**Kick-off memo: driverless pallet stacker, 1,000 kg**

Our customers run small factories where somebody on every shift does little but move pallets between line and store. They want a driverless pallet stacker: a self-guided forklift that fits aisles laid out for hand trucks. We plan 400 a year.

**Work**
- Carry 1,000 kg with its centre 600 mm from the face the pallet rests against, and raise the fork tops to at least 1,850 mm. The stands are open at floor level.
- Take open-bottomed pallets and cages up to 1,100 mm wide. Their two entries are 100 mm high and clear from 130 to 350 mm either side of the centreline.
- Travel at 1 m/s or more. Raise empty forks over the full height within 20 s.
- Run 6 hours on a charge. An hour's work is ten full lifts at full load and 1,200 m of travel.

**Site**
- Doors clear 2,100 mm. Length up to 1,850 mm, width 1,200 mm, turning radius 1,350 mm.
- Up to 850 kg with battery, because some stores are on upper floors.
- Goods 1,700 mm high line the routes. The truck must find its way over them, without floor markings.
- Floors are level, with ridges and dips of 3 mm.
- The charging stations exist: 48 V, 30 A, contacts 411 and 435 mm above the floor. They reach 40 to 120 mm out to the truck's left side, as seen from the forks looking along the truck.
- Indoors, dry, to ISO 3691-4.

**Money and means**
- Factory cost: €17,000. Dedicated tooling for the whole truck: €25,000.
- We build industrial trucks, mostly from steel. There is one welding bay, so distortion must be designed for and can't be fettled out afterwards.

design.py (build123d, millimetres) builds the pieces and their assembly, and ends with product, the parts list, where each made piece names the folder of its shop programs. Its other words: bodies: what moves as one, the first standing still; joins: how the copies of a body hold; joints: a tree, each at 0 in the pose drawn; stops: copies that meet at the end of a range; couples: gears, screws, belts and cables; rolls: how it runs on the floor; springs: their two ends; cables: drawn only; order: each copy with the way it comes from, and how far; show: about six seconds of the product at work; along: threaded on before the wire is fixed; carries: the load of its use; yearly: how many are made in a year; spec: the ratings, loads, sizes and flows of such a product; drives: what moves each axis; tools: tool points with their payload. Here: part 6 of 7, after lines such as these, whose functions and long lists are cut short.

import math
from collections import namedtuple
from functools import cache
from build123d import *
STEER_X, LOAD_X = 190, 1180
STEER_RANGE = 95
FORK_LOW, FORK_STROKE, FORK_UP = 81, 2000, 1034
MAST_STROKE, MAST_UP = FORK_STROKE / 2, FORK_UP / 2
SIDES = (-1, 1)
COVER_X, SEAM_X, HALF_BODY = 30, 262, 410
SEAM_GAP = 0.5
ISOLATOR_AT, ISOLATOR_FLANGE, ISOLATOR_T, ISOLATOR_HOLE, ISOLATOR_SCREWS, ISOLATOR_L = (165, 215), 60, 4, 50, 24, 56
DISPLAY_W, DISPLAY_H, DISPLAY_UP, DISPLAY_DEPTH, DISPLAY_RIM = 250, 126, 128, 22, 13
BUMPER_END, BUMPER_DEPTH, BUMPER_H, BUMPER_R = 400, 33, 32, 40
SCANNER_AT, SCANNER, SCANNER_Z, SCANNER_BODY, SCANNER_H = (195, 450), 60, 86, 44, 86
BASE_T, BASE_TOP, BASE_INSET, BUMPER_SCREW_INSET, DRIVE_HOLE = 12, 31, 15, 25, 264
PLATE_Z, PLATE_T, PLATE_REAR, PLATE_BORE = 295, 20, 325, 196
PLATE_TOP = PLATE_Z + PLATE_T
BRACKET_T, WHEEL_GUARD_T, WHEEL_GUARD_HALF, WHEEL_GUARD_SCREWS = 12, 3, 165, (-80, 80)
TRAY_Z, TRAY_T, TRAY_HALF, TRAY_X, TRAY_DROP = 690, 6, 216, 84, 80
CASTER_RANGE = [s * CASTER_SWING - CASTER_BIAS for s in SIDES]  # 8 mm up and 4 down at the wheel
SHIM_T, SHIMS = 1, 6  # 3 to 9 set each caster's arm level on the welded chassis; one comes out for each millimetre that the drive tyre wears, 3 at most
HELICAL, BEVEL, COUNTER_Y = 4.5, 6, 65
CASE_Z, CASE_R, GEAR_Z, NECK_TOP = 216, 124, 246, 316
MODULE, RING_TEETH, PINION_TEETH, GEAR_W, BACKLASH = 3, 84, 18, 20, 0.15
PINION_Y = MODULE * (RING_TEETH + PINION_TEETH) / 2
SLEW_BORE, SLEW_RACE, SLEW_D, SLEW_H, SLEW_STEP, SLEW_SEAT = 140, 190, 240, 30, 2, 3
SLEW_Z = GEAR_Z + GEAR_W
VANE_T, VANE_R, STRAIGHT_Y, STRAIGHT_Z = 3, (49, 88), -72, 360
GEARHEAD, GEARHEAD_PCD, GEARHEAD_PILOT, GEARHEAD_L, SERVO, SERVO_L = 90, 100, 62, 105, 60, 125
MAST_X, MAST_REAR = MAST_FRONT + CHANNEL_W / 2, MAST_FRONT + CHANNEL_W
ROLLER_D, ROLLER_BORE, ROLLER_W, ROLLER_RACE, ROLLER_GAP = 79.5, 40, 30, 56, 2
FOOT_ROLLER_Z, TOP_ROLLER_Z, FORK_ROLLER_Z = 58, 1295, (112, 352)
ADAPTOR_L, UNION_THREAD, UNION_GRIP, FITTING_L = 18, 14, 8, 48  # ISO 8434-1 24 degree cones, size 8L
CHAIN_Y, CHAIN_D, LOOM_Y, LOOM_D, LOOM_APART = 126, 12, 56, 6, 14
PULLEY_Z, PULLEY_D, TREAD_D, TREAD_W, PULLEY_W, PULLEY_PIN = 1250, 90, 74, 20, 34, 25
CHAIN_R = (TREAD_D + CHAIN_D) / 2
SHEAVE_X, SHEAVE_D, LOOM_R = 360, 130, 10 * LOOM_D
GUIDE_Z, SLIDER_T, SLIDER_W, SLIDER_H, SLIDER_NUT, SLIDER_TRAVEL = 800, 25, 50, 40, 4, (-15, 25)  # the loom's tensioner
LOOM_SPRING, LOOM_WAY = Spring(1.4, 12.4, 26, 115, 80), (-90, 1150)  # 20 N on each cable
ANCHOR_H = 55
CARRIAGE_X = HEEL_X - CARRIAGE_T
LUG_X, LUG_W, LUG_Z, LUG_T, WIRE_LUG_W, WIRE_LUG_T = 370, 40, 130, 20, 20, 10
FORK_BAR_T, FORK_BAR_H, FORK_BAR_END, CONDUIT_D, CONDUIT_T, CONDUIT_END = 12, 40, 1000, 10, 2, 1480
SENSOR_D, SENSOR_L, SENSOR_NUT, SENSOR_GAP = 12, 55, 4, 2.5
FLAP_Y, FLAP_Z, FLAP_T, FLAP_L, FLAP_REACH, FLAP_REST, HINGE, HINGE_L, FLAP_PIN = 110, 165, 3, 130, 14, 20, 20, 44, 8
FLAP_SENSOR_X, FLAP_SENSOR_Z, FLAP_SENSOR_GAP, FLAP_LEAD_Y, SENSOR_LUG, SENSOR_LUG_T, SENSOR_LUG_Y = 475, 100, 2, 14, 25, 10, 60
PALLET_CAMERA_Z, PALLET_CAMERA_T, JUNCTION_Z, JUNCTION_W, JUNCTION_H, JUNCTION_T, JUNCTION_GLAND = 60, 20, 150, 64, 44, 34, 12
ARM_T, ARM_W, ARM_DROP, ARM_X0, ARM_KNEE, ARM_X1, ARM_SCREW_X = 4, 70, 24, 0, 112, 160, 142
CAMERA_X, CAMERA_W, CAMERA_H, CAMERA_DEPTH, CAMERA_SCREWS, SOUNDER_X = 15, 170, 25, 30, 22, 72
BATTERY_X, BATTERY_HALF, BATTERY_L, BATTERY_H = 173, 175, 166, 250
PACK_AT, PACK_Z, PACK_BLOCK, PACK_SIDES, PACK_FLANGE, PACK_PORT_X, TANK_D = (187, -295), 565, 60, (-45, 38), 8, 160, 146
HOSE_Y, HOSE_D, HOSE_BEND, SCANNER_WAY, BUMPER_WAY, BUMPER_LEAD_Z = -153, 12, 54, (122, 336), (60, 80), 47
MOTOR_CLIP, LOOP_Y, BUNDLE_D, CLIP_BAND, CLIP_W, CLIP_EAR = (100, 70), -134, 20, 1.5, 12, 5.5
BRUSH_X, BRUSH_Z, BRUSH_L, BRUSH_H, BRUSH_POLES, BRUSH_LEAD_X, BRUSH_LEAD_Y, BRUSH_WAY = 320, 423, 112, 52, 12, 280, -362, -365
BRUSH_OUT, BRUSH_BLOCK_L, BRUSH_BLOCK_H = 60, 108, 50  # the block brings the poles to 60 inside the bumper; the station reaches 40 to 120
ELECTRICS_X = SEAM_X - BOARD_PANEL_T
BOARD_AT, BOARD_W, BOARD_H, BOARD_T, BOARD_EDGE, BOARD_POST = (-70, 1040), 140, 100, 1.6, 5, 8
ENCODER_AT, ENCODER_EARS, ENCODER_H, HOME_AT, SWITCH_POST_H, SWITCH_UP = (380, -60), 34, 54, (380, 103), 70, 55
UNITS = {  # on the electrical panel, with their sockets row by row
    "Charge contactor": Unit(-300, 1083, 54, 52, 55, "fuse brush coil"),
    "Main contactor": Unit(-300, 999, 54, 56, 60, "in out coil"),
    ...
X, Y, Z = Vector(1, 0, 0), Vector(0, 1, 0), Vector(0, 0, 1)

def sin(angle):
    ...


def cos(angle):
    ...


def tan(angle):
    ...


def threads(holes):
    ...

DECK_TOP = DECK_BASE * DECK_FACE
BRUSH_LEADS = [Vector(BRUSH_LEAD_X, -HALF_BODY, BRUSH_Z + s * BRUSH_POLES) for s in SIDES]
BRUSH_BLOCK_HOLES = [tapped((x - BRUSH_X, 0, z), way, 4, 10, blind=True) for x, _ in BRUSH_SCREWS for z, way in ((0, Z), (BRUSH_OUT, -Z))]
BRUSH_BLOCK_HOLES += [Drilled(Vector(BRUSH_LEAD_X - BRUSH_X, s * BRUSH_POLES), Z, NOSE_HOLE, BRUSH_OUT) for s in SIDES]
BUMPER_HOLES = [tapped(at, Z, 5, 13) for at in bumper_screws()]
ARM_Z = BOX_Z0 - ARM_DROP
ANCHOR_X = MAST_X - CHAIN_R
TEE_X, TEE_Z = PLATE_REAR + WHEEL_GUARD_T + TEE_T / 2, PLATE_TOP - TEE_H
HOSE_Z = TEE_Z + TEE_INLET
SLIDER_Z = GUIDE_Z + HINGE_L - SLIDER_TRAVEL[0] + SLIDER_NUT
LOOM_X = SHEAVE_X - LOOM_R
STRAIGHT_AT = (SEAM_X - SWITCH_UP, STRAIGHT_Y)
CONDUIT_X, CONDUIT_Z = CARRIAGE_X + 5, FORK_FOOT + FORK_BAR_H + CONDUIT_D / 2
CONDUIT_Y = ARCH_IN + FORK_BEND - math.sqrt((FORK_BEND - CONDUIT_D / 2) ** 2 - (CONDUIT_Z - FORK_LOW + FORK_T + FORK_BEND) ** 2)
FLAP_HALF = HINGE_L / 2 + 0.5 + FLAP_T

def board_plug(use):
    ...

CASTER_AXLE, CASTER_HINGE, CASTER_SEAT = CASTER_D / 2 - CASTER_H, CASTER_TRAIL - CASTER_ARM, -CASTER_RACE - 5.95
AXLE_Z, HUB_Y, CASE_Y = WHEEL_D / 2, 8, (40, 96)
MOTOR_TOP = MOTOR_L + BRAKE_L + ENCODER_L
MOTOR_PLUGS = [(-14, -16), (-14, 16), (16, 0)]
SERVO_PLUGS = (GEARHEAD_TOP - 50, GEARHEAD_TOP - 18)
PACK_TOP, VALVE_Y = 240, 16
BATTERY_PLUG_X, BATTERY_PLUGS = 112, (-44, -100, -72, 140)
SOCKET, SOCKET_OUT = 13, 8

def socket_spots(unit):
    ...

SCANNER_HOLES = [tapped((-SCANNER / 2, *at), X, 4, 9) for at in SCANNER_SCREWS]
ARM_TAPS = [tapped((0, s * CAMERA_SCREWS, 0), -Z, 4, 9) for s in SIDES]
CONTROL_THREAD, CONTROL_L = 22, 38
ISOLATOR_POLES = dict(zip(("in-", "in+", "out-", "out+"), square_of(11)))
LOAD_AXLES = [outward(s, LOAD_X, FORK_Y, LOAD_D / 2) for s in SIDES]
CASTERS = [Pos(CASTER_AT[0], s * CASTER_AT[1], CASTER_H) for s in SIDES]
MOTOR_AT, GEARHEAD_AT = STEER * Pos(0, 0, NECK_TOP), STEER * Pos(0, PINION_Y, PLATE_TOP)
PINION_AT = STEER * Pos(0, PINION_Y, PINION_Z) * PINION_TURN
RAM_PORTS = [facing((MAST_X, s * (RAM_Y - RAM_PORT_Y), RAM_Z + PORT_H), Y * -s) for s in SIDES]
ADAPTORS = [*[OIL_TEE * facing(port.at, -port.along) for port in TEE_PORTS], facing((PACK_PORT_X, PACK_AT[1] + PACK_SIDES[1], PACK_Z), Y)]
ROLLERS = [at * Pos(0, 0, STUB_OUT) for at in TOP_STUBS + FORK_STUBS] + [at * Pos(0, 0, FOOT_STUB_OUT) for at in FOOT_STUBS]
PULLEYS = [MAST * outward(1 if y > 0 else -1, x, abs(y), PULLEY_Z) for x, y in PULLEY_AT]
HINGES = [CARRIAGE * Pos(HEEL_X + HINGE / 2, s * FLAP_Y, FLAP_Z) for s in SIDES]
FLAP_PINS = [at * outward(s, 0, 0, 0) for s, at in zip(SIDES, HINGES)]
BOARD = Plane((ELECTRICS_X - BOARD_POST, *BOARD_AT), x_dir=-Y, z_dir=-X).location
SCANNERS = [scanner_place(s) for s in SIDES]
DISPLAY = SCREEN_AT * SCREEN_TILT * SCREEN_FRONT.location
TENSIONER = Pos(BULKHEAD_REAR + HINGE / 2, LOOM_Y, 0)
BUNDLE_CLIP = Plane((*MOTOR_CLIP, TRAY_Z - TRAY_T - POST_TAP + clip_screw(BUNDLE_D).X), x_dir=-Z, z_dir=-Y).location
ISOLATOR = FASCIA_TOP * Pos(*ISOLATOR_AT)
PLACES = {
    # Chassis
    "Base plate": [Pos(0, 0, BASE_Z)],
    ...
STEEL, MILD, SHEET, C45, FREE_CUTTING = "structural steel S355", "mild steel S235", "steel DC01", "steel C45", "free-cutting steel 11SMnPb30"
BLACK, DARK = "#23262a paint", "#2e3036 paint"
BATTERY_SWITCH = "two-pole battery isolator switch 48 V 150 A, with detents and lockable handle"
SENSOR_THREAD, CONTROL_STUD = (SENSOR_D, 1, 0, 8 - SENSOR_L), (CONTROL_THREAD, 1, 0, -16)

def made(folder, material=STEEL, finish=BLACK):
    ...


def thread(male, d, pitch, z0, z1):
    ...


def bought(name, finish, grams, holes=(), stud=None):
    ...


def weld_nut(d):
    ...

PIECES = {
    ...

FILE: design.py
    "Signal lamp": bought("green LED dome lamp 24 V 1 W, M12 x 1", "#19e070 plastic", 30, stud=(12, 1, 0, -9)),
    "Near aerial cage": made("near_aerial_cage", SHEET),
    "Far aerial cage": made("far_aerial_cage", SHEET),
    "Aerial": bought("Wi-Fi bulkhead aerial, M12", "black plastic", 35, stud=(12, 1.75, 0, -12)),
    "Aerial nut": {"bought": "ISO4035 M12"},
    "Camera arm": made("camera_arm"),
    "Arm screw": {"bought": "ISO7380 M5x10"},
    "Depth camera": bought("obstacle depth camera, Ethernet, 24 V 4 W", "black plastic", 150, ARM_TAPS),
    "Sounder": bought("voice sounder 24 V 5 W", "#3c4a48 plastic", 140, ARM_TAPS),
    "Camera screw": {"bought": "ISO7380 M4x10"},
    # Bumper, guards and obstacle scanners
    "Bumper": bought("safety contact edge 32 x 32 on an aluminium carrier, bent to order, two channels", "#2c2f33 rubber", 1700, BUMPER_HOLES),
    "Bumper screw": {"bought": "ISO10642 M5x20"},
    "Near floor guard": made("near_floor_guard", MILD),
    "Far floor guard": made("far_floor_guard", MILD),
    "Nose guard": made("nose_guard", MILD),
    "Guard screw": {"bought": "ISO7380 M5x12"},
    "Scanner roof": made("scanner_roof", MILD),
    "Obstacle scanner": bought("safety laser scanner 270 degrees, 24 V 4 W", "black plastic", 250, SCANNER_HOLES),
    "Scanner screw": {"bought": "ISO7380 M4x12"},
    "Roof screw": {"bought": "ISO7380 M6x12"},
    "Bump block": made("bump_block", MILD),
    "Block bolt": {"bought": "ISO4017 M16x65"},
    # Covers and deck
    "Near side panel": made("near_side_panel", MILD, DARK),
    "Far side panel": made("far_side_panel", MILD, DARK),
    "Side panel screw": {"bought": "ISO7380 M5x10"},
    "Brush plate": bought("charging brush plate 48 V 30 A, two poles, with potted flying leads of 6 mm2", "#3a3d42 plastic", 70),
    "Brush screw": {"bought": "ISO7380 M4x10"},
    "Brush block": {**made("brush_block", "aluminium 6061-T6", "#23262a aluminium"), "threads": threads(BRUSH_BLOCK_HOLES)},
    "Brush block screw": {"bought": "ISO7380 M4x10"},
    "Skirt": made("skirt", SHEET, "#1f2927 paint"),
    "Cover": made("cover", "ABS", "#a9b4b8 plastic"),
    "Skirt screw": {"bought": "ISO7380 M5x12"},
    "Cover screw": {"bought": "ISO7380 M5x10"},
    "Trim": made("trim", "ABS", "#f47b29 plastic"),
    "Trim screw": {"bought": "ISO7380 M4x10"},
    "Trim nut": {"bought": "ISO4032 M4"},
    "Deck": made("deck", "ABS", "#33373d plastic"),
    "Fascia": made("fascia", "aluminium 5052-H32", "#7f8992 paint"),
    "Deck screw": {"bought": "ISO7380 M5x16"},
    "Screen front": made("screen_front", SHEET, DARK),
    "Screen back": made("screen_back", SHEET, DARK),
    "Housing nut": weld_nut(4),
    "Housing screw": {"bought": "ISO7380 M4x12"},
    "Display": bought("touch display 11 inch, Ethernet, 24 V 8 W", "#66717d plastic", 750),
    "Display nut": weld_nut(3),
    "Display screw": {"bought": "ISO7380 M3x8"},
    "Stop guard": made("stop_guard", SHEET),
    "Stop collar": bought("emergency stop collar 56 for a 22 mm button", "#f2c200 plastic", 9),
    "Stop button": bought("emergency stop button 22 mm, twist release, two NC contacts", "#d6281e plastic", 60, stud=CONTROL_STUD),
    "Lit button": bought("lit push button 22 mm, 24 V", "#35d8b4 plastic", 30, stud=CONTROL_STUD),
    "Reset button": bought("push button 22 mm, 24 V", "black plastic", 28, stud=CONTROL_STUD),
    "Pendant socket": bought("pendant and service socket 22 mm with cap", "chrome", 45, stud=CONTROL_STUD),
    "Charge socket": bought("keyed charging socket 22 mm, 60 V 25 A, with cap", "black plastic", 45, stud=CONTROL_STUD),
    "Control nut": {**bought("panel nut M22 x 1", "black plastic", 3), "threads": [thread(False, CONTROL_THREAD, 1, 0, 5)]},
    "Isolator": bought(BATTERY_SWITCH, "black plastic", 290),
    "Isolator handle": bought(BATTERY_SWITCH, "red plastic", 30),
    "Isolator screw": {"bought": "ISO7380 M4x16"},
    "Isolator nut": {"bought": "ISO4032 M4"},
}


def each(*names):
    """The copies of these pieces; a name with a number is that one copy."""
    return [copy for name in names for copy in ([f"{name}-{k + 1}" for k in range(len(PLACES[name]))] if name in PLACES else [name])]


def some(name, *numbers):
    return [f"{name}-{n}" for n in numbers]


def place_of(copy):
    name, _, number = copy.rpartition("-")
    return PLACES[name][int(number) - 1]


def axis_of(copy):
    return Plane(place_of(copy)).z_dir


# ---------------------------------------------------------------- bodies, joins and joints

PAIR = (1, 2)
NAMED = {1: "near", 2: "far"}
ROLLER_ON = ["chassis"] * 2 + ["carriage"] * 4 + ["inner mast"] * 2
ROLLER_WAY = (1, 1, -1, 1, -1, 1, -1, -1)  # by the flange that the load presses each one on
SHEAVES = each("Pulley", "Loom sheave")


def on_stubs(*numbers):
    return [copy for name in ("Roller inner ring", "Thrust pad", "Thrust lock") for copy in some(name, *numbers)]


def ball_seats(*numbers):
    return some("Conical seat", *numbers) + some("Spherical washer", *numbers)


BODIES = {
    "chassis": each("Base plate"),
    "drive unit": each("Gearbox housing", "Steering ring", "Slewing inner ring", "Inner ring screw", "Traction stator", "Traction brake", "Traction encoder", "Motor screw",
                       "Steering vane", "Steering dog", "Dog screw"),
    "drive wheel": each("Gearbox output", "Drive wheel", "Wheel screw"),
    "countershaft": each("Gearbox countershaft"),
    "rotor": each("Traction rotor", "Gearbox input"),
    "pinion": each("Steering shaft", "Steering pinion", "Pinion lock"),
    "inner mast": each("Inward channel", "Outward channel", "Top tie", "Low tie", "Tie screw", "Foot stub", *on_stubs(7, 8), "Stop pad", "Pad screw", "Clevis", "Clevis screw",
                       "Pulley bearing inner", "Pulley spacer", "Pulley pin", "Circlip", "Ram rod", "Piston", "Piston screw", "Rod screw", *ball_seats(3, 4)),
    "carriage": each("Carriage plate", "Heel bar", "Backrest", "Cheek", "Chain lug", "Wire lug", "Wire eye", "Fork", "Fork bar", "Fork conduit", "Gusset", "Fork tip", "Tip screw", "Tip sensor",
                     "Hinge block", "Sensor lug", "Flap pin", "Flap clip", "Flap spring", "Flap switch", "Pallet camera", "Junction box", "Carriage screw",
                     *some("Sensor nut", *range(1, 9)), *some("Roller stub", 3, 4, 5, 6), *on_stubs(3, 4, 5, 6), *some("Chain anchor", 3, 4), *some("Anchor nut", 5, 6, 7, 8),
                     *some("Anchor split pin", 3, 4)),
    "tensioner": each("Loom slider", "Tensioner rod", "Tensioner nut", "Loom clip", *some("Clip screw", 2, 3)),
    "isolator": each("Isolator handle"),
    **{f"{NAMED[n]} load wheel": [f"Load wheel-{n}", *some("Load bearing outer", 2 * n - 1, 2 * n)] for n in PAIR},
    **{f"{NAMED[n]} caster": [f"Caster fork-{n}", *some("Caster spring", 2 * n - 1, 2 * n)] for n in PAIR},
    **{f"{NAMED[n]} caster arm": [f"Caster arm-{n}"] for n in PAIR},
    **{f"{NAMED[n]} caster wheel": [f"Caster wheel-{n}"] for n in PAIR},
    **{f"{NAMED[n]} flap": [f"Pallet flap-{n}", f"Flap stud-{n}"] for n in PAIR},
    **{f"pulley {n}": [wheel, *some("Pulley bearing outer", 2 * n - 1, 2 * n)] for n, wheel in enumerate(SHEAVES, 1)},
    **{f"roller {n}": [f"Roller-{n}"] for n in range(1, 9)},
}

LEGS, RAILS = each("Near leg", "Far leg"), each("Near cover rail", "Far cover rail")
STUB_SEATS = list(zip(each("Roller stub", "Foot stub"), each("Roller carrier", *some("Cheek", 1, 1, 2, 2), "Outward channel")))
WELDS = [  # MAG fillet and butt welds; both masts are welded in jigs, straightened, and gauged to 1 mm in the spacing of their webs along the stroke
    *[(copy, "Base plate-1") for copy in LEGS + each("Guard post", "Switch post-1", "Outer channel", "Outer web")],
    *zip(each("Inner web"), LEGS), *zip(each("Outer web"), each("Outer channel")),
    *zip(each("Caster shelf"), each("Inner web")), *zip(each("Caster shelf"), each("Outer web")), *zip(each("Steering stop"), each("Inner web")),
    *[(copy, "Drive plate-1") for copy in each("Inner web", "Outer web", "Outer channel", "Bulkhead")], ("Clip post-1", "Battery tray-1"),
    *[(copy, "Bulkhead-1") for copy in RAILS + each("Wing bar", "Deck bracket", "Battery tray", "Switch post-2", "Tensioner guide")], *zip(each("Wing bar"), each("Outer channel")),
    *zip(each("Ram tube"), each("Ram foot")), *zip(each("Ram tube"), each("Ram head")), *zip(each("Ram stay"), each("Ram head")),
    *zip(each("Inward channel"), each("Outward channel")), *STUB_SEATS,
    *[(copy, "Top tie-1") for copy in each("Inward channel", "Clevis-1", "Clevis-2")],  # the chains' clevises with a 6 mm fillet all round
    *[(copy, "Carriage plate-1") for copy in each("Heel bar", "Backrest", "Cheek", "Chain lug", "Wire lug", "Fork", "Fork bar", "Gusset", "Hinge block", "Sensor lug")],
    *[(f"{name}-{n}", f"Fork-{(n + 1) // 2}") for name in ("Gusset", "Fork bar") for n in (1, 2, 3, 4)], *zip(each("Fork conduit"), each("Fork")),
    *zip(each("Cheek"), each("Heel bar")), *zip(each("Lifting eye"), each("Roller carrier")),
    *[(copy, "Column-1") for copy in each("Column ear", "Head back")], *[(copy, "Head back-1") for copy in each("Head floor", "Head top")],
    *[(copy, "Screen front-1") for copy in each("Screen back", "Display nut")], *[(copy, "Screen back-1") for copy in each("Housing nut")],
]
PRESSED = [
    *zip(each("Roller inner ring"), each("Roller stub", "Foot stub")), *STUB_SEATS,
    *[(copy, f"Outer channel-{1 + (place_of(copy).position.Y > 0)}") for copy in each("Mast dowel")],
    *[(f"Load bearing outer-{n}", f"Load wheel-{(n + 1) // 2}") for n in range(1, 5)],
    *[(f"Pulley bearing outer-{n}", SHEAVES[(n - 1) // 2]) for n in range(1, 7)],
    *zip(each("Flap stud"), each("Pallet flap")),  # self-clinching: the sheet flows into the stud's groove
    *zip(each("Wiper"), each("Gland")), *zip(each("Guide bush"), each("Gland")), ("Column cap-1", "Column-1"),
    *[(copy, "Drive plate-1") for copy in each("Hose grommet", "Cable grommet")], *[(copy, "Bulkhead-1") for copy in each("Brush grommet", "Loom grommet")],
    *[(copy, "Column-1") for copy in each("Column grommet")], ("Head grommet-1", "Head floor-1"), ("Nose grommet-1", "Nose guard-1"), ("Deck grommet-1", "Fascia-1"),
    *[(copy, "Near side panel-1") for copy in each("Panel grommet")], ("Spot grommet-1", "Head shell-1"),
]


def hinge(name, on, at, axis, moves=None, **more):
    return {"name": name, "type": "hinge", "on": on, "moves": moves or name, "at": at, "axis": axis, **more}


SURGE = 175  # bar; the relief valve opens at 150
LIFT = [-MAST_UP, MAST_STROKE - MAST_UP]

JOINTS = [
    hinge("steering", "chassis", (STEER_X, 0, SLEW_Z + SLEW_H / 2), Z, "drive unit", range=[-STEER_RANGE, STEER_RANGE]),
    hinge("traction", "drive unit", (STEER_X, 0, AXLE_Z), Y, "drive wheel"),
    {"name": "lift", "type": "slide", "on": "chassis", "moves": "inner mast", "at": (MAST_X, 0, TOP_ROLLER_Z), "axis": Z, "range": LIFT},
    {"name": "forks", "type": "slide", "on": "inner mast", "moves": "carriage", "at": (MAST_X, 0, FORK_UP + FORK_ROLLER_Z[0]), "axis": Z, "range": LIFT},
    hinge("countershaft", "drive unit", (STEER_X, COUNTER_Y, CASE_Z), Z),
    hinge("rotor", "drive unit", MOTOR_AT.position, Z),
    hinge("pinion", "chassis", PINION_AT.position, Z),
    hinge("isolator", "chassis", ISOLATOR.position, Plane(ISOLATOR).z_dir, range=[0, 90], holds_by=["Isolator handle-1", "Isolator-1"]),
    {"name": "tensioner", "type": "slide", "on": "chassis", "moves": "tensioner", "at": TENSIONER.position + Z * GUIDE_Z, "axis": Z, "range": SLIDER_TRAVEL, "holds_by": "load"},
    *[hinge(f"{NAMED[n]} load wheel", "chassis", LOAD_AXLES[n - 1].position, Y) for n in PAIR],
    *[hinge(f"{NAMED[n]} caster", "chassis", CASTERS[n - 1].position, Z) for n in PAIR],
    # A caster's arm swings down only where the floor dips
    *[hinge(f"{NAMED[n]} caster arm", f"{NAMED[n]} caster", CASTERS[n - 1].position + (CASTER_HINGE, 0, CASTER_AXLE), Y, range=CASTER_RANGE, holds_by="load") for n in PAIR],
    *[hinge(f"{NAMED[n]} caster wheel", f"{NAMED[n]} caster arm", place_of(f"Caster wheel-{n}").position, Y) for n in PAIR],
    *[hinge(f"{NAMED[n]} flap", "carriage", HINGES[n - 1].position, Y, range=[0, FLAP_REST]) for n in PAIR],
    *[hinge(f"pulley {k + 1}", "inner mast", at.position, Y) for k, at in enumerate(PULLEYS)],
    *[hinge(f"roller {k + 1}", on, at.position, Y) for k, (on, at) in enumerate(zip(ROLLER_ON, ROLLERS))],
]
COUPLES = [
    {"follows": "pinion", "drive": "steering", "ratio": -RING_TEETH / PINION_TEETH, "between": ["Steering pinion-1", "Steering ring-1"]},
    {"follows": "countershaft", "drive": "traction", "ratio": BEVEL, "between": ["Gearbox countershaft-1", "Gearbox output-1"], "unit": True},
    {"follows": "rotor", "drive": "countershaft", "ratio": -HELICAL, "between": ["Gearbox input-1", "Gearbox countershaft-1"], "unit": True},
    {"follows": "forks", "drive": "lift", "ratio": 1, "cable": True},  # two leaf chains over the pulleys
]


def sprung(copy, spring, start, end):
    at = place_of(copy).position
    return {"copy": copy, "from": [start, at], "to": [end, at + axis_of(copy) * spring.fitted]}


def lifted(height):
    pulleys = {f"pulley {k + 1}": -math.degrees(height / r) for k, r in enumerate((CHAIN_R, CHAIN_R, LOOM_R))}
    return {"lift": height, **pulleys, **{f"roller {k + 1}": way * math.degrees(2 * height / ROLLER_D) for k, way in enumerate(ROLLER_WAY)}}


# ---------------------------------------------------------------- order of assembly

def put(names, way=None, travel=0, **more):
    step = {"put": each(*names) if isinstance(names, (list, tuple)) else each(names), **more}
    return {**step, "from": way, "travel": travel} if way else step


def drive_in(*names, travel=0, sign=1):
    """Steps for screws and other pieces that go in along their own axis, one step for each direction."""
    steps = {}
    for copy in each(*names):
        way = axis_of(copy) * sign
        steps.setdefault(tuple(round(v, 4) + 0 for v in way), []).append(copy)
    length = lambda copy: float(PIECES[copy.rpartition("-")[0]]["bought"].rpartition("x")[2]) + 10
    return [put(copies, way, travel or length(copies[0])) for way, copies in steps.items()]


def group(name, steps, way=None, travel=0, **more):
    return [{"group": name, "steps": steps}, put("@" + name, way, travel, **more)]


def bearing(kind, n):
    return put([f"{kind} bearing inner-{n}", f"{kind} bearing outer-{n}"], axis_of(f"{kind} bearing inner-{n}"), 30)


def roller(n):
    return [*[put(copies, axis_of(f"Roller-{n}"), 35) for copies in ([f"Roller inner ring-{n}", f"Roller-{n}"], f"Thrust pad-{n}")], *drive_in(f"Thrust lock-{n}", travel=70)]


def load_wheel(n):
    return [*group(f"load wheel {n}", [put(f"Load wheel-{n}"), bearing("Load", 2 * n - 1), bearing("Load", 2 * n)], Z, 100),
            put(some("Load spacer", 2 * n - 1, 2 * n), Z, 60), *drive_in(f"Load pin-{n}", travel=140), *drive_in(f"Load pin lock-{n}"),
            *drive_in(f"Pin keeper-{n}", travel=20), *drive_in(*some("Keeper screw", 2 * n - 1, 2 * n))]


def caster(n):
    steps = [put([f"Caster {part}-{n}" for part in ("plate", "fork", "arm", "wheel")]), put(f"Caster spring-{2 * n - 1}", -Y, 40), put(f"Caster spring-{2 * n}", Y, 40)]
    shims = [put(f"Caster shim-{SHIMS * (n - 1) + k + 1}", Z, 10) for k in range(SHIMS)]
    return group(f"caster {n}", steps + shims, -Z, 160)


def ram(n):
    rod_steps = [put(f"Ram rod-{n}"), put(f"Piston-{n}", -Z, 30), *drive_in(f"Piston screw-{n}", travel=100)]
    gland_steps = [put(f"Gland-{n}"), put(f"Gland O-ring-{n}", -Z, 20), put(f"Rod seal-{n}", -Z, 50), put(f"Guide bush-{n}", -Z, 50), put(f"Wiper-{n}", Z, 20)]
    steps = [put(f"Ram tube-{n}"), put(f"Ram foot-{n}", -Z, 20), put(f"Ram head-{n}", Z, 20), put(f"Ram stay-{n}", -X, 20),
             *group(f"rod {n}", rod_steps, Z, 650), *group(f"gland {n}", gland_steps, Z, 700), *drive_in(f"Burst valve-{n}", f"Bleed valve-{n}", travel=20)]
    stay = [put(f"Stay screw-{n}"), put(f"Stay washer-{n}", X, 40)]
    return [put(ball_seats(n), Z, 20), *group(f"ram {n}", steps, X, 150), *drive_in(f"Ram foot screw-{n}", travel=90), *group(f"stay screw {n}", stay, -X, 50), put(ball_seats(n + 2), Z, 20)]


def pulley(n):
    out = axis_of(f"Pulley pin-{n}")
    return [*group(f"pulley {n}", [put(SHEAVES[n - 1]), bearing("Pulley", 2 * n - 1), bearing("Pulley", 2 * n)], -Z, 110),
            put(some("Pulley spacer", 2 * n - 1, 2 * n), -Z, 80), put(f"Pulley pin-{n}", -out, 80), put(f"Circlip-{n}", out, 10)]


def anchor(n):
    return [*group(f"anchor {n}", [put(f"Chain anchor-{n}"), put(f"Anchor nut-{2 * n - 1}", -Z, 60)], Z, 60), put(f"Anchor nut-{2 * n}", -Z, 25), *drive_in(f"Anchor split pin-{n}", travel=25)]


def fork(n):
    return group(f"fork {n}", [put(f"Fork-{n}"), put(f"Fork conduit-{n}", -Z, 60), put(some("Fork bar", 2 * n - 1, 2 * n), -Z, 60)], X, 50)


def fork_end(n):
    three = range(3 * n - 2, 3 * n + 1)
    steps = [put(f"Fork tip-{n}"), *drive_in(*some("Tip sensor", *three), travel=50), *drive_in(*some("Sensor nut", *three), travel=30)]
    flap = [put(f"Pallet flap-{n}"), *drive_in(f"Flap stud-{n}", travel=15, sign=-1)]
    return [*group(f"tip {n}", steps, X, 80), *drive_in(f"Flap switch-{n}", travel=50), *drive_in(f"Sensor nut-{6 + n}", travel=30), put(f"Flap spring-{n}", X, 60), *group(f"flap {n}", flap, X, 60),
            *drive_in(f"Flap pin-{n}", travel=70, sign=-1), put(f"Flap clip-{n}", Plane(FLAP_PINS[n - 1]).x_dir * -1, 15)]


CARRIAGE_STEPS = [
    put("Carriage plate"), put("Heel bar", -X, 50), put("Backrest", Z, 50), *fork(1), *fork(2), put("Gusset", X, 50), put(["Hinge block", "Sensor lug"], X, 50), put(["Chain lug", "Wire lug"], -X, 50), put("Cheek", -X, 50),
    *drive_in(*some("Roller stub", 3, 4, 5, 6), travel=30), *[step for n in (3, 4, 5, 6) for step in roller(n)], *anchor(3), *anchor(4), *fork_end(1), *fork_end(2), *drive_in("Tip screw"),
    put(["Pallet camera", "Junction box"], -X, 50), *drive_in("Carriage screw"), *drive_in("Wire eye", travel=20),
]
MAST_STEPS = [
    put("Inward channel-1"), put("Outward channel-1", -Y, 50), put("Top tie", Y, 50), put("Inward channel-2", Y, 50), put("Outward channel-2", Y, 50),
    put(some("Clevis", 1, 2), -Z, 30), *drive_in(*some("Clevis screw", 1, 2, 3, 4)), *drive_in("Foot stub", travel=50), *roller(7), *roller(8), *pulley(1), *pulley(2),
    *group("loom clevis", [put("Clevis-3"), *pulley(3)], X, 120), *drive_in(*some("Clevis screw", 5, 6)),
    *group("carriage", CARRIAGE_STEPS, -Z, 1100), put("Low tie", X, 50), *drive_in("Tie screw"),
]
DRIVE_STEPS = [
    put(["Gearbox housing", "Gearbox input", "Gearbox countershaft", "Gearbox output"]), put("Drive wheel", -Y, 80), *drive_in("Wheel screw", travel=70), put("Steering ring", Z, 90),
    put(["Slewing inner ring", "Slewing outer ring"], Z, 70), *drive_in("Inner ring screw"), put(["Traction stator", "Traction rotor", "Traction brake", "Traction encoder"], Z, 60),
    put("Steering vane", Z, 270), *drive_in("Motor screw"),
]
SHELL_STEPS = [
    put("Head shell"), *drive_in("Spot grommet", travel=10), put("Spot yoke", -X, 30), *drive_in("Yoke screw", "Face screw"), *drive_in("Yoke nut", "Face nut", travel=15),
    put(["Spot lamp", "Spot lens"], -X, 60), *drive_in("Spot screw"), put("Near aerial cage", -Y, 30), put("Far aerial cage", Y, 30),
    *drive_in("Aerial", travel=40), *drive_in("Aerial nut", travel=20),
]
COLUMN_STEPS = [
    put("Column"), put("Column ear", -X, 70), put("Head back", -X, 30), put(["Head floor", "Head top"], -X, 30), put("Column cap", Z, 50), *drive_in("Column grommet", "Head grommet", travel=20),
    *drive_in("Signal lamp", travel=20),
    put("Navigation scanner", Z, 30), *drive_in("Navigation screw"), *group("head shell", SHELL_STEPS, -X, 130), *drive_in("Shell screw"),
    *group("camera arm", [put("Camera arm"), put(["Depth camera", "Sounder"], -Z, 30), *drive_in("Camera screw")], -Z, 30), *drive_in("Arm screw"),
]
DECK_UP = Plane(DECK_TOP).z_dir
SCREEN_STEPS = [
    put("Screen front"), *drive_in("Display nut", travel=10), *group("screen back", [put("Screen back"), *drive_in("Housing nut", travel=10)], X, 100),
    *drive_in("Display", travel=40), *drive_in("Display screw"),
]
DECK_STEPS = [
    put("Deck"), put("Fascia", DECK_UP, 30), *group("screen", SCREEN_STEPS, DECK_UP, 30), *drive_in("Housing screw"), *drive_in("Deck grommet", travel=20),
    *drive_in("Stop guard", travel=20), *drive_in("Stop collar", travel=30), *drive_in("Stop button", "Lit button", "Reset button", "Pendant socket", "Charge socket", travel=50), *drive_in("Control nut", travel=50),
    put(["Isolator", "Isolator handle"], DECK_UP, 70), *drive_in("Isolator screw"), *drive_in("Isolator nut", travel=15),
]
PANEL_STEPS = [put("Electrical panel"), put(list(UNITS), -X, 30), *drive_in("Unit screw"), *drive_in("Board post", travel=15), put("Output board", -X, 30), *drive_in("Board screw")]
ORDER = [
    put("Base plate"), put(LEGS, Z, 80), put("Guard post", Z, 30), put("Outer channel", Z, 60), put(some("Mast dowel", *PAIR), -Z, 50), put("Inner web", Z, 30), put("Outer web", Z, 30), put("Caster shelf", Z, 200),
    put("Steering stop", Z, 100), put("Switch post-1", Z, 30),
    put("Drive plate", Z, 30), put("Bulkhead", Z, 30), put("Wing bar", Z, 900), put(each("Mast dowel")[2:], -X, 50), put(RAILS, -X, 60), put("Deck bracket", -X, 60), put("Battery tray", -X, 60),
    put("Tensioner guide", X, 60), put(["Clip post", "Switch post-2"], -X, 60), put(["Hose grommet", "Cable grommet"], path=[[0, 0, 30], [-200, 0, 0]]), *drive_in("Brush grommet", "Loom grommet", travel=15),
    put("Pinion guard", -X, 260), *drive_in("Pinion guard screw"), *load_wheel(1), *load_wheel(2), *caster(1), *caster(2), *drive_in("Caster screw"),
    *group("drive unit", DRIVE_STEPS, -Z, 600), put("Outer ring screw-1", path=[[0, 0, 45], [200, 0, 0]]),
    *[put(f"Outer ring screw-{n}", path=[[0, 0, 45], [-260, 0, 0]]) for n in (2, 3, 4, 5, 6)],
    *group("steering motor", [put(["Steering motor", "Steering shaft"]), put("Steering pinion", -Z, 50), *drive_in("Pinion lock")], path=[[0, 0, 95], [-260, 0, 0]]),
    *[put(f"Gearhead screw-{n}", path=[[0, 0, 255], [-260, 0, 0]]) for n in (1, 2, 3, 4)],
    put("Steering dog", -X, 150), *drive_in("Dog screw"), *drive_in("Straight switch", travel=50, sign=-1), *drive_in("Sensor nut-10", travel=25),
    *group("power pack", [put("Power pack"), *drive_in("Hose fitting-4", travel=20)], -X, 260), *drive_in("Pack screw"),
    *anchor(1), *anchor(2), put("Wheel guard", path=[[30, 0, 0], [0, 0, 80], [100, 0, 0]]), *drive_in("Wheel guard screw"),
    *group("oil tee", [put("Oil tee"), *drive_in(*some("Hose fitting", 1, 2, 3), travel=20)], X, 100), *drive_in("Tee screw"),
    put("Tensioner spring", X, 60), *drive_in("Tensioner rod"), put("Tensioner nut", Z, 40), put("Loom slider", Z, 40), *drive_in("Tensioner stop"),
    put("Loom clip", X, 30), put("Bundle clip", -X, 30), *drive_in("Clip screw"),
    put("Height encoder", Z, 30), *drive_in("Encoder screw"), *drive_in("Mast switch", travel=50), *drive_in("Sensor nut-9", travel=30),
    *ram(1), *ram(2), *[put(f"Hose end-{n}", path=[axis_of(f"Hose end-{n}") * 15, X * (-260 if n == 4 else 150)]) for n in range(1, 7)],
    *group("inner mast", MAST_STEPS, Z, 1400), *drive_in("Rod screw", travel=70),
    *[step for n in PAIR for step in group(f"top roller {n}", [put(f"Roller carrier-{n}"), put(f"Lifting eye-{n}", Z, 30), *drive_in(f"Roller stub-{n}", travel=30), *roller(n)], Z, 720)], *drive_in("Carrier screw"),
    *drive_in("Stop pad", travel=40), *drive_in("Pad screw"),
    *group("electrical panel", PANEL_STEPS, -X, 260), *drive_in("Panel screw"), put("Battery", -X, 260), *drive_in("Battery screw"),
    *group("column", COLUMN_STEPS, -X, 260), *drive_in("Column screw"),
    put(["Near floor guard", "Far floor guard"], Z, 100), *group("nose guard", [put("Nose guard"), *drive_in("Nose grommet", travel=10)], -X, 40), *drive_in("Guard screw"),
    *[step for n in PAIR for step in group(f"scanner {n}", [put(f"Scanner roof-{n}"), put(f"Obstacle scanner-{n}", Plane(SCANNERS[n - 1]).x_dir, 80), *drive_in(*some("Scanner screw", 2 * n - 1, 2 * n))],
                                           path=[[0, 0, 100], [0, (2 * n - 3) * 120, 0]])], *drive_in("Roof screw"),
    put("Bump block", Z, 60), *drive_in("Block bolt"), put("Bumper", Z, 100), *drive_in("Bumper screw"),
    *group("near side panel", [put("Near side panel"), *drive_in("Panel grommet", travel=10), put("Brush block", -Y, 20), *drive_in("Brush block screw"), put("Brush plate", -Y, 20), *drive_in("Brush screw")], -Y, 80), put("Far side panel", Y, 80),
    *drive_in("Side panel screw"),
    *group("deck", DECK_STEPS, path=[[-15, 0, 50], [-300, 0, 0]]), *drive_in("Deck screw"),
    *group("cover", [put("Cover"), put("Trim", -X, 250), *drive_in("Trim screw"), *drive_in("Trim nut", travel=15)], path=[[-60, 0, -19], [-220, 0, 0]]), *drive_in("Cover screw"),
    put("Skirt", -X, 260), *drive_in("Skirt screw"),
]


# ---------------------------------------------------------------- chains, hoses and cables

BEND = 3.6  # radius of a cable's bends, in diameters
RED, BLUE, POWER, SIGNAL, SAFETY, DATA = "red rubber", "blue rubber", "orange rubber", "black rubber", "yellow rubber", "grey rubber"


def laid(body, d, points, bend=0):
    """Places and directions along straight runs between the points, with an arc at each corner."""
    points = [Vector(p) for p in points]
    ways = [(b - a).normalized() for a, b in zip(points, points[1:])]
    way_points = [(points[0], ways[0])]
    for corner, before, after in zip(points[1:], ways, ways[1:]):
        half, radius = before.get_angle(after) / 2, bend or BEND * d
        crown = corner + (after - before).normalized() * radius * (1 / cos(half) - 1)
        way_points += [(corner - before * radius * tan(half), before), (crown, (before + after).normalized()), (corner + after * radius * tan(half), after)]
    return [[body, at, way] for at, way in [*way_points, (points[-1], ways[-1])]]


def cable(d, finish, *points, on="chassis", bend=0):
    return {"d": d, "finish": finish, "through": laid(on, d, points, bend)}


def socket(name, use):
    if name == "Output board":
        return (BOARD * Pos(*board_plug(use), BOARD_T)).position
    unit = UNITS[name]
    y, z = socket_spots(unit)[use]
    return Vector(ELECTRICS_X - unit.depth - SOCKET_OUT, unit.y + y, unit.z + z)


def into(lane, name, use):
    """The last run of a cable, from the plane x = lane into a socket."""
    at = socket(name, use)
    return [(lane, at.Y, at.Z), at]


def patch(d, finish, lane, start, end, *by):
    """A cable between two sockets of the panel, which runs in the plane x = lane."""
    return cable(d, finish, *into(lane, *start)[::-1], *[(lane, *at) for at in by], *into(lane, *end))


def over_pulley(d, finish, x, y, r, fixed, end):
    top, carried = PULLEY_Z + MAST_UP, Vector(x + r, y, end + FORK_UP)
    turn = [["inner mast", (x - r * cos(a), y, top + r * sin(a)), (sin(a), 0, cos(a))] for a in range(0, 181, 45)]
    return {"d": d, "finish": finish, "through": fixed + turn + laid("carriage", d, [carried + Z * 20, carried])}


def lift_chain(y):
    fixed = Vector(ANCHOR_X, y, PLATE_TOP + ANCHOR_H - 9)
    return over_pulley(CHAIN_D, "blackened steel", MAST_X, y, CHAIN_R, laid("chassis", CHAIN_D, [fixed, fixed + Z * 20]), LUG_Z + LUG_T + ANCHOR_H - 9)


def carriage_loom(finish, side, lane, name, use):
    """Through the bulkhead, down in a slack bight, up to the tensioner's clip and over the sheave."""
    way, y, low = LOOM_WAY[0] - side * LOOM_D / 2, LOOM_Y + side * LOOM_APART / 2, GUIDE_Z
    fixed = laid("chassis", LOOM_D, [*into(lane, name, use)[::-1], (lane, socket(name, use).Y, LOOM_WAY[1]), (lane, way, LOOM_WAY[1]), (LOOM_X, way, LOOM_WAY[1]), (LOOM_X, way, LOOM_WAY[1] - 50)])
    bight = [["tensioner", (LOOM_X, (way + y - (y - way) * cos(a)) / 2, low - (y - way) * sin(a) / 2), (0, sin(a), -cos(a))] for a in range(0, 181, 45)]
    clip = ["tensioner", (LOOM_X, y, SLIDER_Z + SLIDER_H), Z]
    return over_pulley(LOOM_D, finish, SHEAVE_X, y, LOOM_R, [*fixed, *bight, clip], JUNCTION_Z + JUNCTION_H / 2 + JUNCTION_GLAND)


def on_carriage(d, *points):
    return cable(d, SIGNAL, *[Vector(p) + Z * FORK_UP for p in points], on="carriage")


def from_junction(behind, across, z):
    """Down from the underside of the distribution box; everything below it stays behind the low tie."""
    return [Vector(CARRIAGE_X - behind, LOOM_Y + across, height) for height in (JUNCTION_Z - JUNCTION_H / 2, z)]


def fork_lead(side):
    """Through a fork's conduit; the near one first crosses over the pallet camera."""
    start = from_junction(15, side * 20, CONDUIT_Z if side > 0 else PALLET_CAMERA_Z + 28)
    x, over = start[1].X, start[1].Z
    crossing = [] if side > 0 else [(x, -80, over), (x, -115, CONDUIT_Z)]
    return on_carriage(5, *start, *crossing, (x, side * CONDUIT_Y, CONDUIT_Z), (CONDUIT_END, side * CONDUIT_Y, CONDUIT_Z))


def tip_lead(side, k):
    """One of the three tails into which a fork's lead splits at the end of its conduit."""
    sensor = PLACES["Tip sensor"][k + 3 * (side > 0)] * Pos(0, 0, -SENSOR_L)
    start, end = Vector(CONDUIT_END, side * CONDUIT_Y, CONDUIT_Z), sensor.position - Z * FORK_UP
    return on_carriage(3, start, start + X * 12, end - X * 45, end)


def flap_lead(side):
    start, end = from_junction(14 - 7 * side, -9 - 3 * side, FLAP_SENSOR_Z), Vector(FLAP_SENSOR_X, side * (FLAP_Y - FLAP_HALF - FLAP_SENSOR_GAP - SENSOR_L), FLAP_SENSOR_Z)
    return on_carriage(3, *start, (start[1].X, side * FLAP_LEAD_Y, end.Z), (end.X, side * FLAP_LEAD_Y, end.Z), end)


def motor_loop(d, finish, plug, use, across, up):
    """It rises from the steered motor and swings in a free loop of 400 mm to its place in the bundle's clip."""
    top, end = (MOTOR_AT * Pos(*MOTOR_PLUGS[plug], MOTOR_TOP + 10)).position, socket("Traction drive", use)
    lane, turn, z = MOTOR_CLIP[0] + across, LOOP_Y + 3 * across, BUNDLE_CLIP.position.Z + up
    fixed = laid("chassis", d, [(top.X, -90, z), (top.X, turn, z), (lane, turn, z), (lane, end.Y, z), *into(lane, "Traction drive", use)])
    return {"d": d, "finish": finish, "through": [["drive unit", top, Z], ["drive unit", top + Z * 5, Z], *fixed]}


def steering_lead(d, finish, plug, use, lane):
    start = Vector(STEER_X - SERVO / 2 - 12, PINION_Y, PLATE_TOP + SERVO_PLUGS[plug])
    return cable(d, finish, start, (lane, start.Y, start.Z), (lane, socket("Steering drive", use).Y, start.Z), *into(lane, "Steering drive", use))


def pump_lead(finish, side, use, lane):
    top, end = Vector(PACK_AT[0], PACK_AT[1] + side * 22, PACK_Z + PACK_TOP + 12), socket("Pump controller", use)
    z = end.Z + 40 - 12 * side
    return cable(8, finish, top, (top.X, top.Y, z), (lane + 30, top.Y, z), (lane, -190, z), (lane, 190, z), (lane + 30, end.Y, end.Z), end)


def feed(d, finish, use, z, lane, name, end_use):
    """From the distribution block across the front of the battery to a drive."""
    end = socket(name, end_use)
    drop = [(lane, end.Y, z)] if z - end.Z > 100 else []
    return cable(d, finish, *into(150, "Distribution block", use)[::-1], (76, -195, z), (76, 195, z), *drop, *into(lane, name, end_use))


def isolator_lead(finish, pole, lane, z, *end):
    """From under the deck forward, across the top of the body and down."""
    stud = (ISOLATOR * Pos(*ISOLATOR_POLES[pole], -ISOLATOR_L)).position
    return cable(10, finish, stud, stud - DECK_UP * (46 if "in" in pole else 70), (lane, stud.Y - 70, z), (*tuple(end[0])[:2], z), *end)


def brush_lead(finish, side, lane, name, use):
    z, x, end = BRUSH_Z + side * BRUSH_POLES, SEAM_X - 28 + 6 * side, socket(name, use)
    return cable(5, finish, BRUSH_LEADS[side > 0] - Y * BRUSH_OUT, (BRUSH_LEAD_X, BRUSH_LEAD_Y, z), (x, BRUSH_LEAD_Y, z), (x, BRUSH_LEAD_Y, end.Z - 70), (lane, BRUSH_LEAD_Y + 20, end.Z), *into(lane, name, use))


def scanner_lead(n, lane):
    """It crosses the scan plane behind the nose guard's apron."""
    side, place = SIDES[n - 1], SCANNERS[n - 1]
    plug, aside = [(place * Pos(-12, y, SCANNER_Z - BASE_TOP - 10)).position for y in (0, side * 52)]
    x, y, low, high, end = SCANNER_WAY[0], side * SCANNER_WAY[1], 52, 116, socket("Safety controller", f"scanner-{n}")
    return cable(5, SAFETY, plug, (plug.X, plug.Y, low), (aside.X, aside.Y, low), (aside.X, aside.Y, high), (x, side * 270, high), (x, side * 270, 200), (x, y, 260), (x, y, 880), (lane, side * 230, end.Z),
                 *into(lane, "Safety controller", f"scanner-{n}"))


def head_lead(d, finish, start, x, y, z, lane, name, use):
    """From the head down the column and out of its foot to the panel."""
    return cable(d, finish, *start, (x, y, start[-1][2]), (x, y, z), (lane, y, z), *into(lane, name, use))


def deck_lead(finish, copy, lane, name, use):
    tail, end = place_of(copy) * Pos(0, 0, -CONTROL_L), socket(name, use)
    below = tail.position - DECK_UP * 22
    return cable(4, finish, tail.position, below, (lane, below.Y * 0.85, 1170), (lane, end.Y, 1130), *into(lane, name, use))


def through_arch(d, start, lane, use):
    """From the foot of the mast up the wheel guard, under the bulkhead and up in front of the battery to the safety controller."""
    (x, y, _), low = start[-1], PLATE_TOP + 16
    return cable(d, SAFETY, *start, (x, y, low), (lane, y, low), (lane, y, socket("Safety controller", use).Z - 60), *into(lane, "Safety controller", use))


def tail_of(copy):
    return (place_of(copy) * Pos(0, 0, -SENSOR_L)).position


BATTERY_POLES = [Vector(BATTERY_PLUG_X, y, TRAY_Z + BATTERY_H + 12) for y in BATTERY_PLUGS]
HOSE_TAILS = [(at * Pos(0, 0, FITTING_L)).position for at in ADAPTORS + RAM_PORTS]  # the tee's outlets and inlet, the pack, the rams
CHARGE_TAIL = (place_of("Charge socket-1") * Pos(0, 0, -CONTROL_L)).position
RISER_X = PLATE_REAR + WHEEL_GUARD_T + 3
CAMERA_Z = ARM_Z - ARM_T - CAMERA_H / 2
DISPLAY_PLUG, DISPLAY_BEND = [(DISPLAY * Pos(0, 0, -DISPLAY_DEPTH - out)).position for out in (0, 17)]


def hose(*points):
    return cable(HOSE_D, SIGNAL, *points, bend=HOSE_BEND)


def battery_lead(d, finish, pole, name, use, rise=0):
    top = BATTERY_POLES[pole]
    return cable(d, finish, top, (top.X, top.Y, socket(name, use).Z + rise), *into(top.X, name, use))


# Rails   48 V, 125 A: battery (44 Ah, own protection), fuse, two-pole isolator, distribution block, main contactor; 25 mm2 red and blue
#         fused in the block: pump 80 A and traction 63 A on 16 mm2, steering 25 A on 2 x 4 mm2; ahead of the contactor, converter 10 A and precharge 5 A on 2 x 1.5 mm2
#         the precharge unit fills the drives' capacitors through 22 ohm for a second before the main contactor closes
#         48 V, 30 A: brush plate through the charge contactor and the 40 A fuse, dead until docked; its own 6 mm2 leads run unbroken through grommets in side panel and bulkhead
#         48 V, 20 A: charge socket straight to the battery's fused charging port, which needs no power from the truck; 2 x 2.5 mm2
#         24 V, 10 A: converter to the output board, which fuses it for computer, network client and safety controller; the drives' logic takes it from their stop cables
# Drives  traction motor (31 A, 77 A peak, 3 x 10 mm2), its brake and its encoder: traction drive (90 A), three looped cables
#         steering motor (11 A, 26 A peak) and its encoder: steering drive (30 A), two cables
#         pump motor (55 A) and lowering valve (1 A): pump controller (100 A), two leads and a cable; CAN runs from the computer through all three
# Stop    two stop buttons, two resets, bumper, two obstacle scanners and the fork tips' sensors reach the safety controller; it has the drives brake, the traction motor with 7 N m at most,
#         then drops each one's safe torque off input and the main contactor, so that brake and lowering valve close
# Limits  it reads speed and steering angle (each drive repeats its motor's encoder), straight switch, mast switch, flap switches and the forks' height;
#         it picks the scanners' fields, allows 0.3 m/s forks first or raised, and shuts the lowering valve if the carriage hangs while the valve is open;
#         in curves it lowers the speed by the steering angle, to 0.04 g sideways, so that every wheel stays on the floor
# Inputs  navigation scanner, aerials and pallet camera: network client
#         depth camera, display, pendant socket and battery data: navigation computer
# Outputs spot lamp, signal lamps, sounder, lit buttons and the charge contactor's coil: output board
CABLES = [
    lift_chain(-CHAIN_Y), lift_chain(CHAIN_Y),
    # Oil hoses SAE 100R17 DN6
    hose(HOSE_TAILS[3], (PACK_PORT_X, HOSE_Y, PACK_Z), (PACK_PORT_X, HOSE_Y, 230), (TEE_X, HOSE_Y, HOSE_Z), HOSE_TAILS[2]),
    *[hose(tee, (tee.X, tee.Y, ram.Z), ram) for tee, ram in zip(HOSE_TAILS[:2], HOSE_TAILS[4:])],
    # 48 V
    battery_lead(10, RED, 1, "Fuse holder", "battery"),
    isolator_lead(RED, "in+", 92, 1156, *into(92, "Fuse holder", "isolator")), isolator_lead(BLUE, "in-", BATTERY_PLUG_X, 1156, BATTERY_POLES[0]),
    isolator_lead(RED, "out+", 80, 1142, *into(80, "Distribution block", "live")), isolator_lead(BLUE, "out-", 104, 1142, *into(104, "Distribution block", "minus")),
    patch(10, RED, 150, ("Distribution block", "contactor"), ("Main contactor", "in")),
    patch(10, RED, 150, ("Main contactor", "out"), ("Distribution block", "switched")),
    patch(6, POWER, 168, ("Distribution block", "precharge"), ("Precharge unit", "line")),
    patch(6, POWER, 135, ("Distribution block", "converter"), ("Converter", "in")),
    feed(8, RED, "pump+", 875, 130, "Pump controller", "plus"), feed(8, BLUE, "pump-", 850, 130, "Pump controller", "minus"),
    feed(8, RED, "traction+", 826, 140, "Traction drive", "plus"), feed(8, BLUE, "traction-", 838, 140, "Traction drive", "minus"),
    feed(9, POWER, "steering", 812, 168, "Steering drive", "supply"),
    brush_lead(RED, 1, 160, "Charge contactor", "brush"), brush_lead(BLUE, -1, 170, "Distribution block", "brush"),
    patch(5, RED, 170, ("Charge contactor", "fuse"), ("Fuse holder", "charge")),
    cable(8, POWER, CHARGE_TAIL, CHARGE_TAIL - DECK_UP * 30, BATTERY_POLES[3] + Z * 120, BATTERY_POLES[3]),
    # Motors and valve
    motor_loop(14, POWER, 2, "motor", -3, 0), motor_loop(5, SIGNAL, 0, "brake", 5, -5), motor_loop(5, DATA, 1, "encoder", 7, 0),
    steering_lead(7, POWER, 0, "motor", 121), steering_lead(5, DATA, 1, "encoder", 128),
    pump_lead(RED, -1, "motor+", 76), pump_lead(BLUE, 1, "motor-", 76),
    cable(4, SIGNAL, *[(PACK_AT[0] - PACK_BLOCK - 18, PACK_AT[1] + VALVE_Y, z) for z in (PACK_Z + 18, 795)], (76, -200, 795), (76, 200, 795), *into(110, "Pump controller", "valve")),
    # 24 V and data
    patch(6, SIGNAL, 190, ("Converter", "out"), ("Output board", "supply")),
    patch(5, SIGNAL, 156, ("Output board", "safety"), ("Safety controller", "supply")),
    patch(5, SIGNAL, 146, ("Output board", "computer"), ("Navigation computer", "supply")),
    patch(5, SIGNAL, 138, ("Output board", "network"), ("Network client", "supply")),
    patch(5, DATA, 130, ("Output board", "bus"), ("Navigation computer", "board")),
    patch(4, SIGNAL, 122, ("Output board", "charge"), ("Charge contactor", "coil")),
    patch(5, DATA, 156, ("Navigation computer", "safety"), ("Safety controller", "computer")),
    patch(5, DATA, 168, ("Navigation computer", "network"), ("Network client", "computer")),
    patch(5, DATA, 158, ("Navigation computer", "drives"), ("Pump controller", "bus")),
    patch(5, DATA, 160, ("Pump controller", "next"), ("Steering drive", "bus")),
    patch(5, DATA, 176, ("Steering drive", "next"), ("Traction drive", "bus")),
    battery_lead(5, DATA, 2, "Navigation computer", "battery", 60),
    cable(5, DATA, DISPLAY_PLUG, DISPLAY_BEND, (DISPLAY_BEND.X, 0, 1150), (DISPLAY_BEND.X, socket("Navigation computer", "display").Y, 1150), *into(DISPLAY_BEND.X, "Navigation computer", "display")),
    # Stop circuit
    patch(4, SAFETY, 100, ("Safety controller", "contactor"), ("Main contactor", "coil")),
    patch(4, SAFETY, 146, ("Safety controller", "precharge"), ("Precharge unit", "coil")),
    *[patch(5, SAFETY, lane, ("Safety controller", use), end, (y, socket("Safety controller", use).Z), (y, socket(*end).Z)) for lane, y, use, end in (
        (150, 356, "pump", ("Pump controller", "stop")), (142, 356, "steering", ("Steering drive", "stop")), (134, 358, "traction", ("Traction drive", "stop")),
        (126, 346, "angle", ("Steering drive", "repeat")), (118, 346, "speed", ("Traction drive", "repeat")))],
    scanner_lead(1, 92), scanner_lead(2, 92),
    cable(4, SAFETY, (BUMPER_DEPTH - SEAM_GAP, BUMPER_WAY[1], BUMPER_LEAD_Z), (*BUMPER_WAY, BUMPER_LEAD_Z), (*BUMPER_WAY, 900), *into(BUMPER_WAY[0], "Safety controller", "bumper")),
    cable(3, SAFETY, tail_of("Straight switch-1"), (*STRAIGHT_AT, 410), (62, STRAIGHT_Y, 410), (62, STRAIGHT_Y, socket("Safety controller", "straight").Z), *into(62, "Safety controller", "straight")),
    through_arch(3, [tail_of("Mast switch-1"), (RISER_X, HOME_AT[1], BASE_TOP + SWITCH_UP)], 62, "mast"),
    through_arch(5, [(x, y, BASE_TOP + 10) for x, y in ((ENCODER_AT[0] - 15, ENCODER_AT[1]), (RISER_X, ENCODER_AT[1]), (RISER_X, HOME_AT[1] - 7))], 66, "height"),
    *[deck_lead(SAFETY, f"Stop button-{n}", 150, "Safety controller", f"stop-{n}") for n in PAIR],
    *[deck_lead(SAFETY, f"Reset button-{n}", 142, "Safety controller", f"reset-{n}") for n in PAIR],
    # Deck
    *[deck_lead(SIGNAL, f"Lit button-{n}", 96 + 7 * n, "Output board", f"button-{n}") for n in (1, 2, 3, 4)],
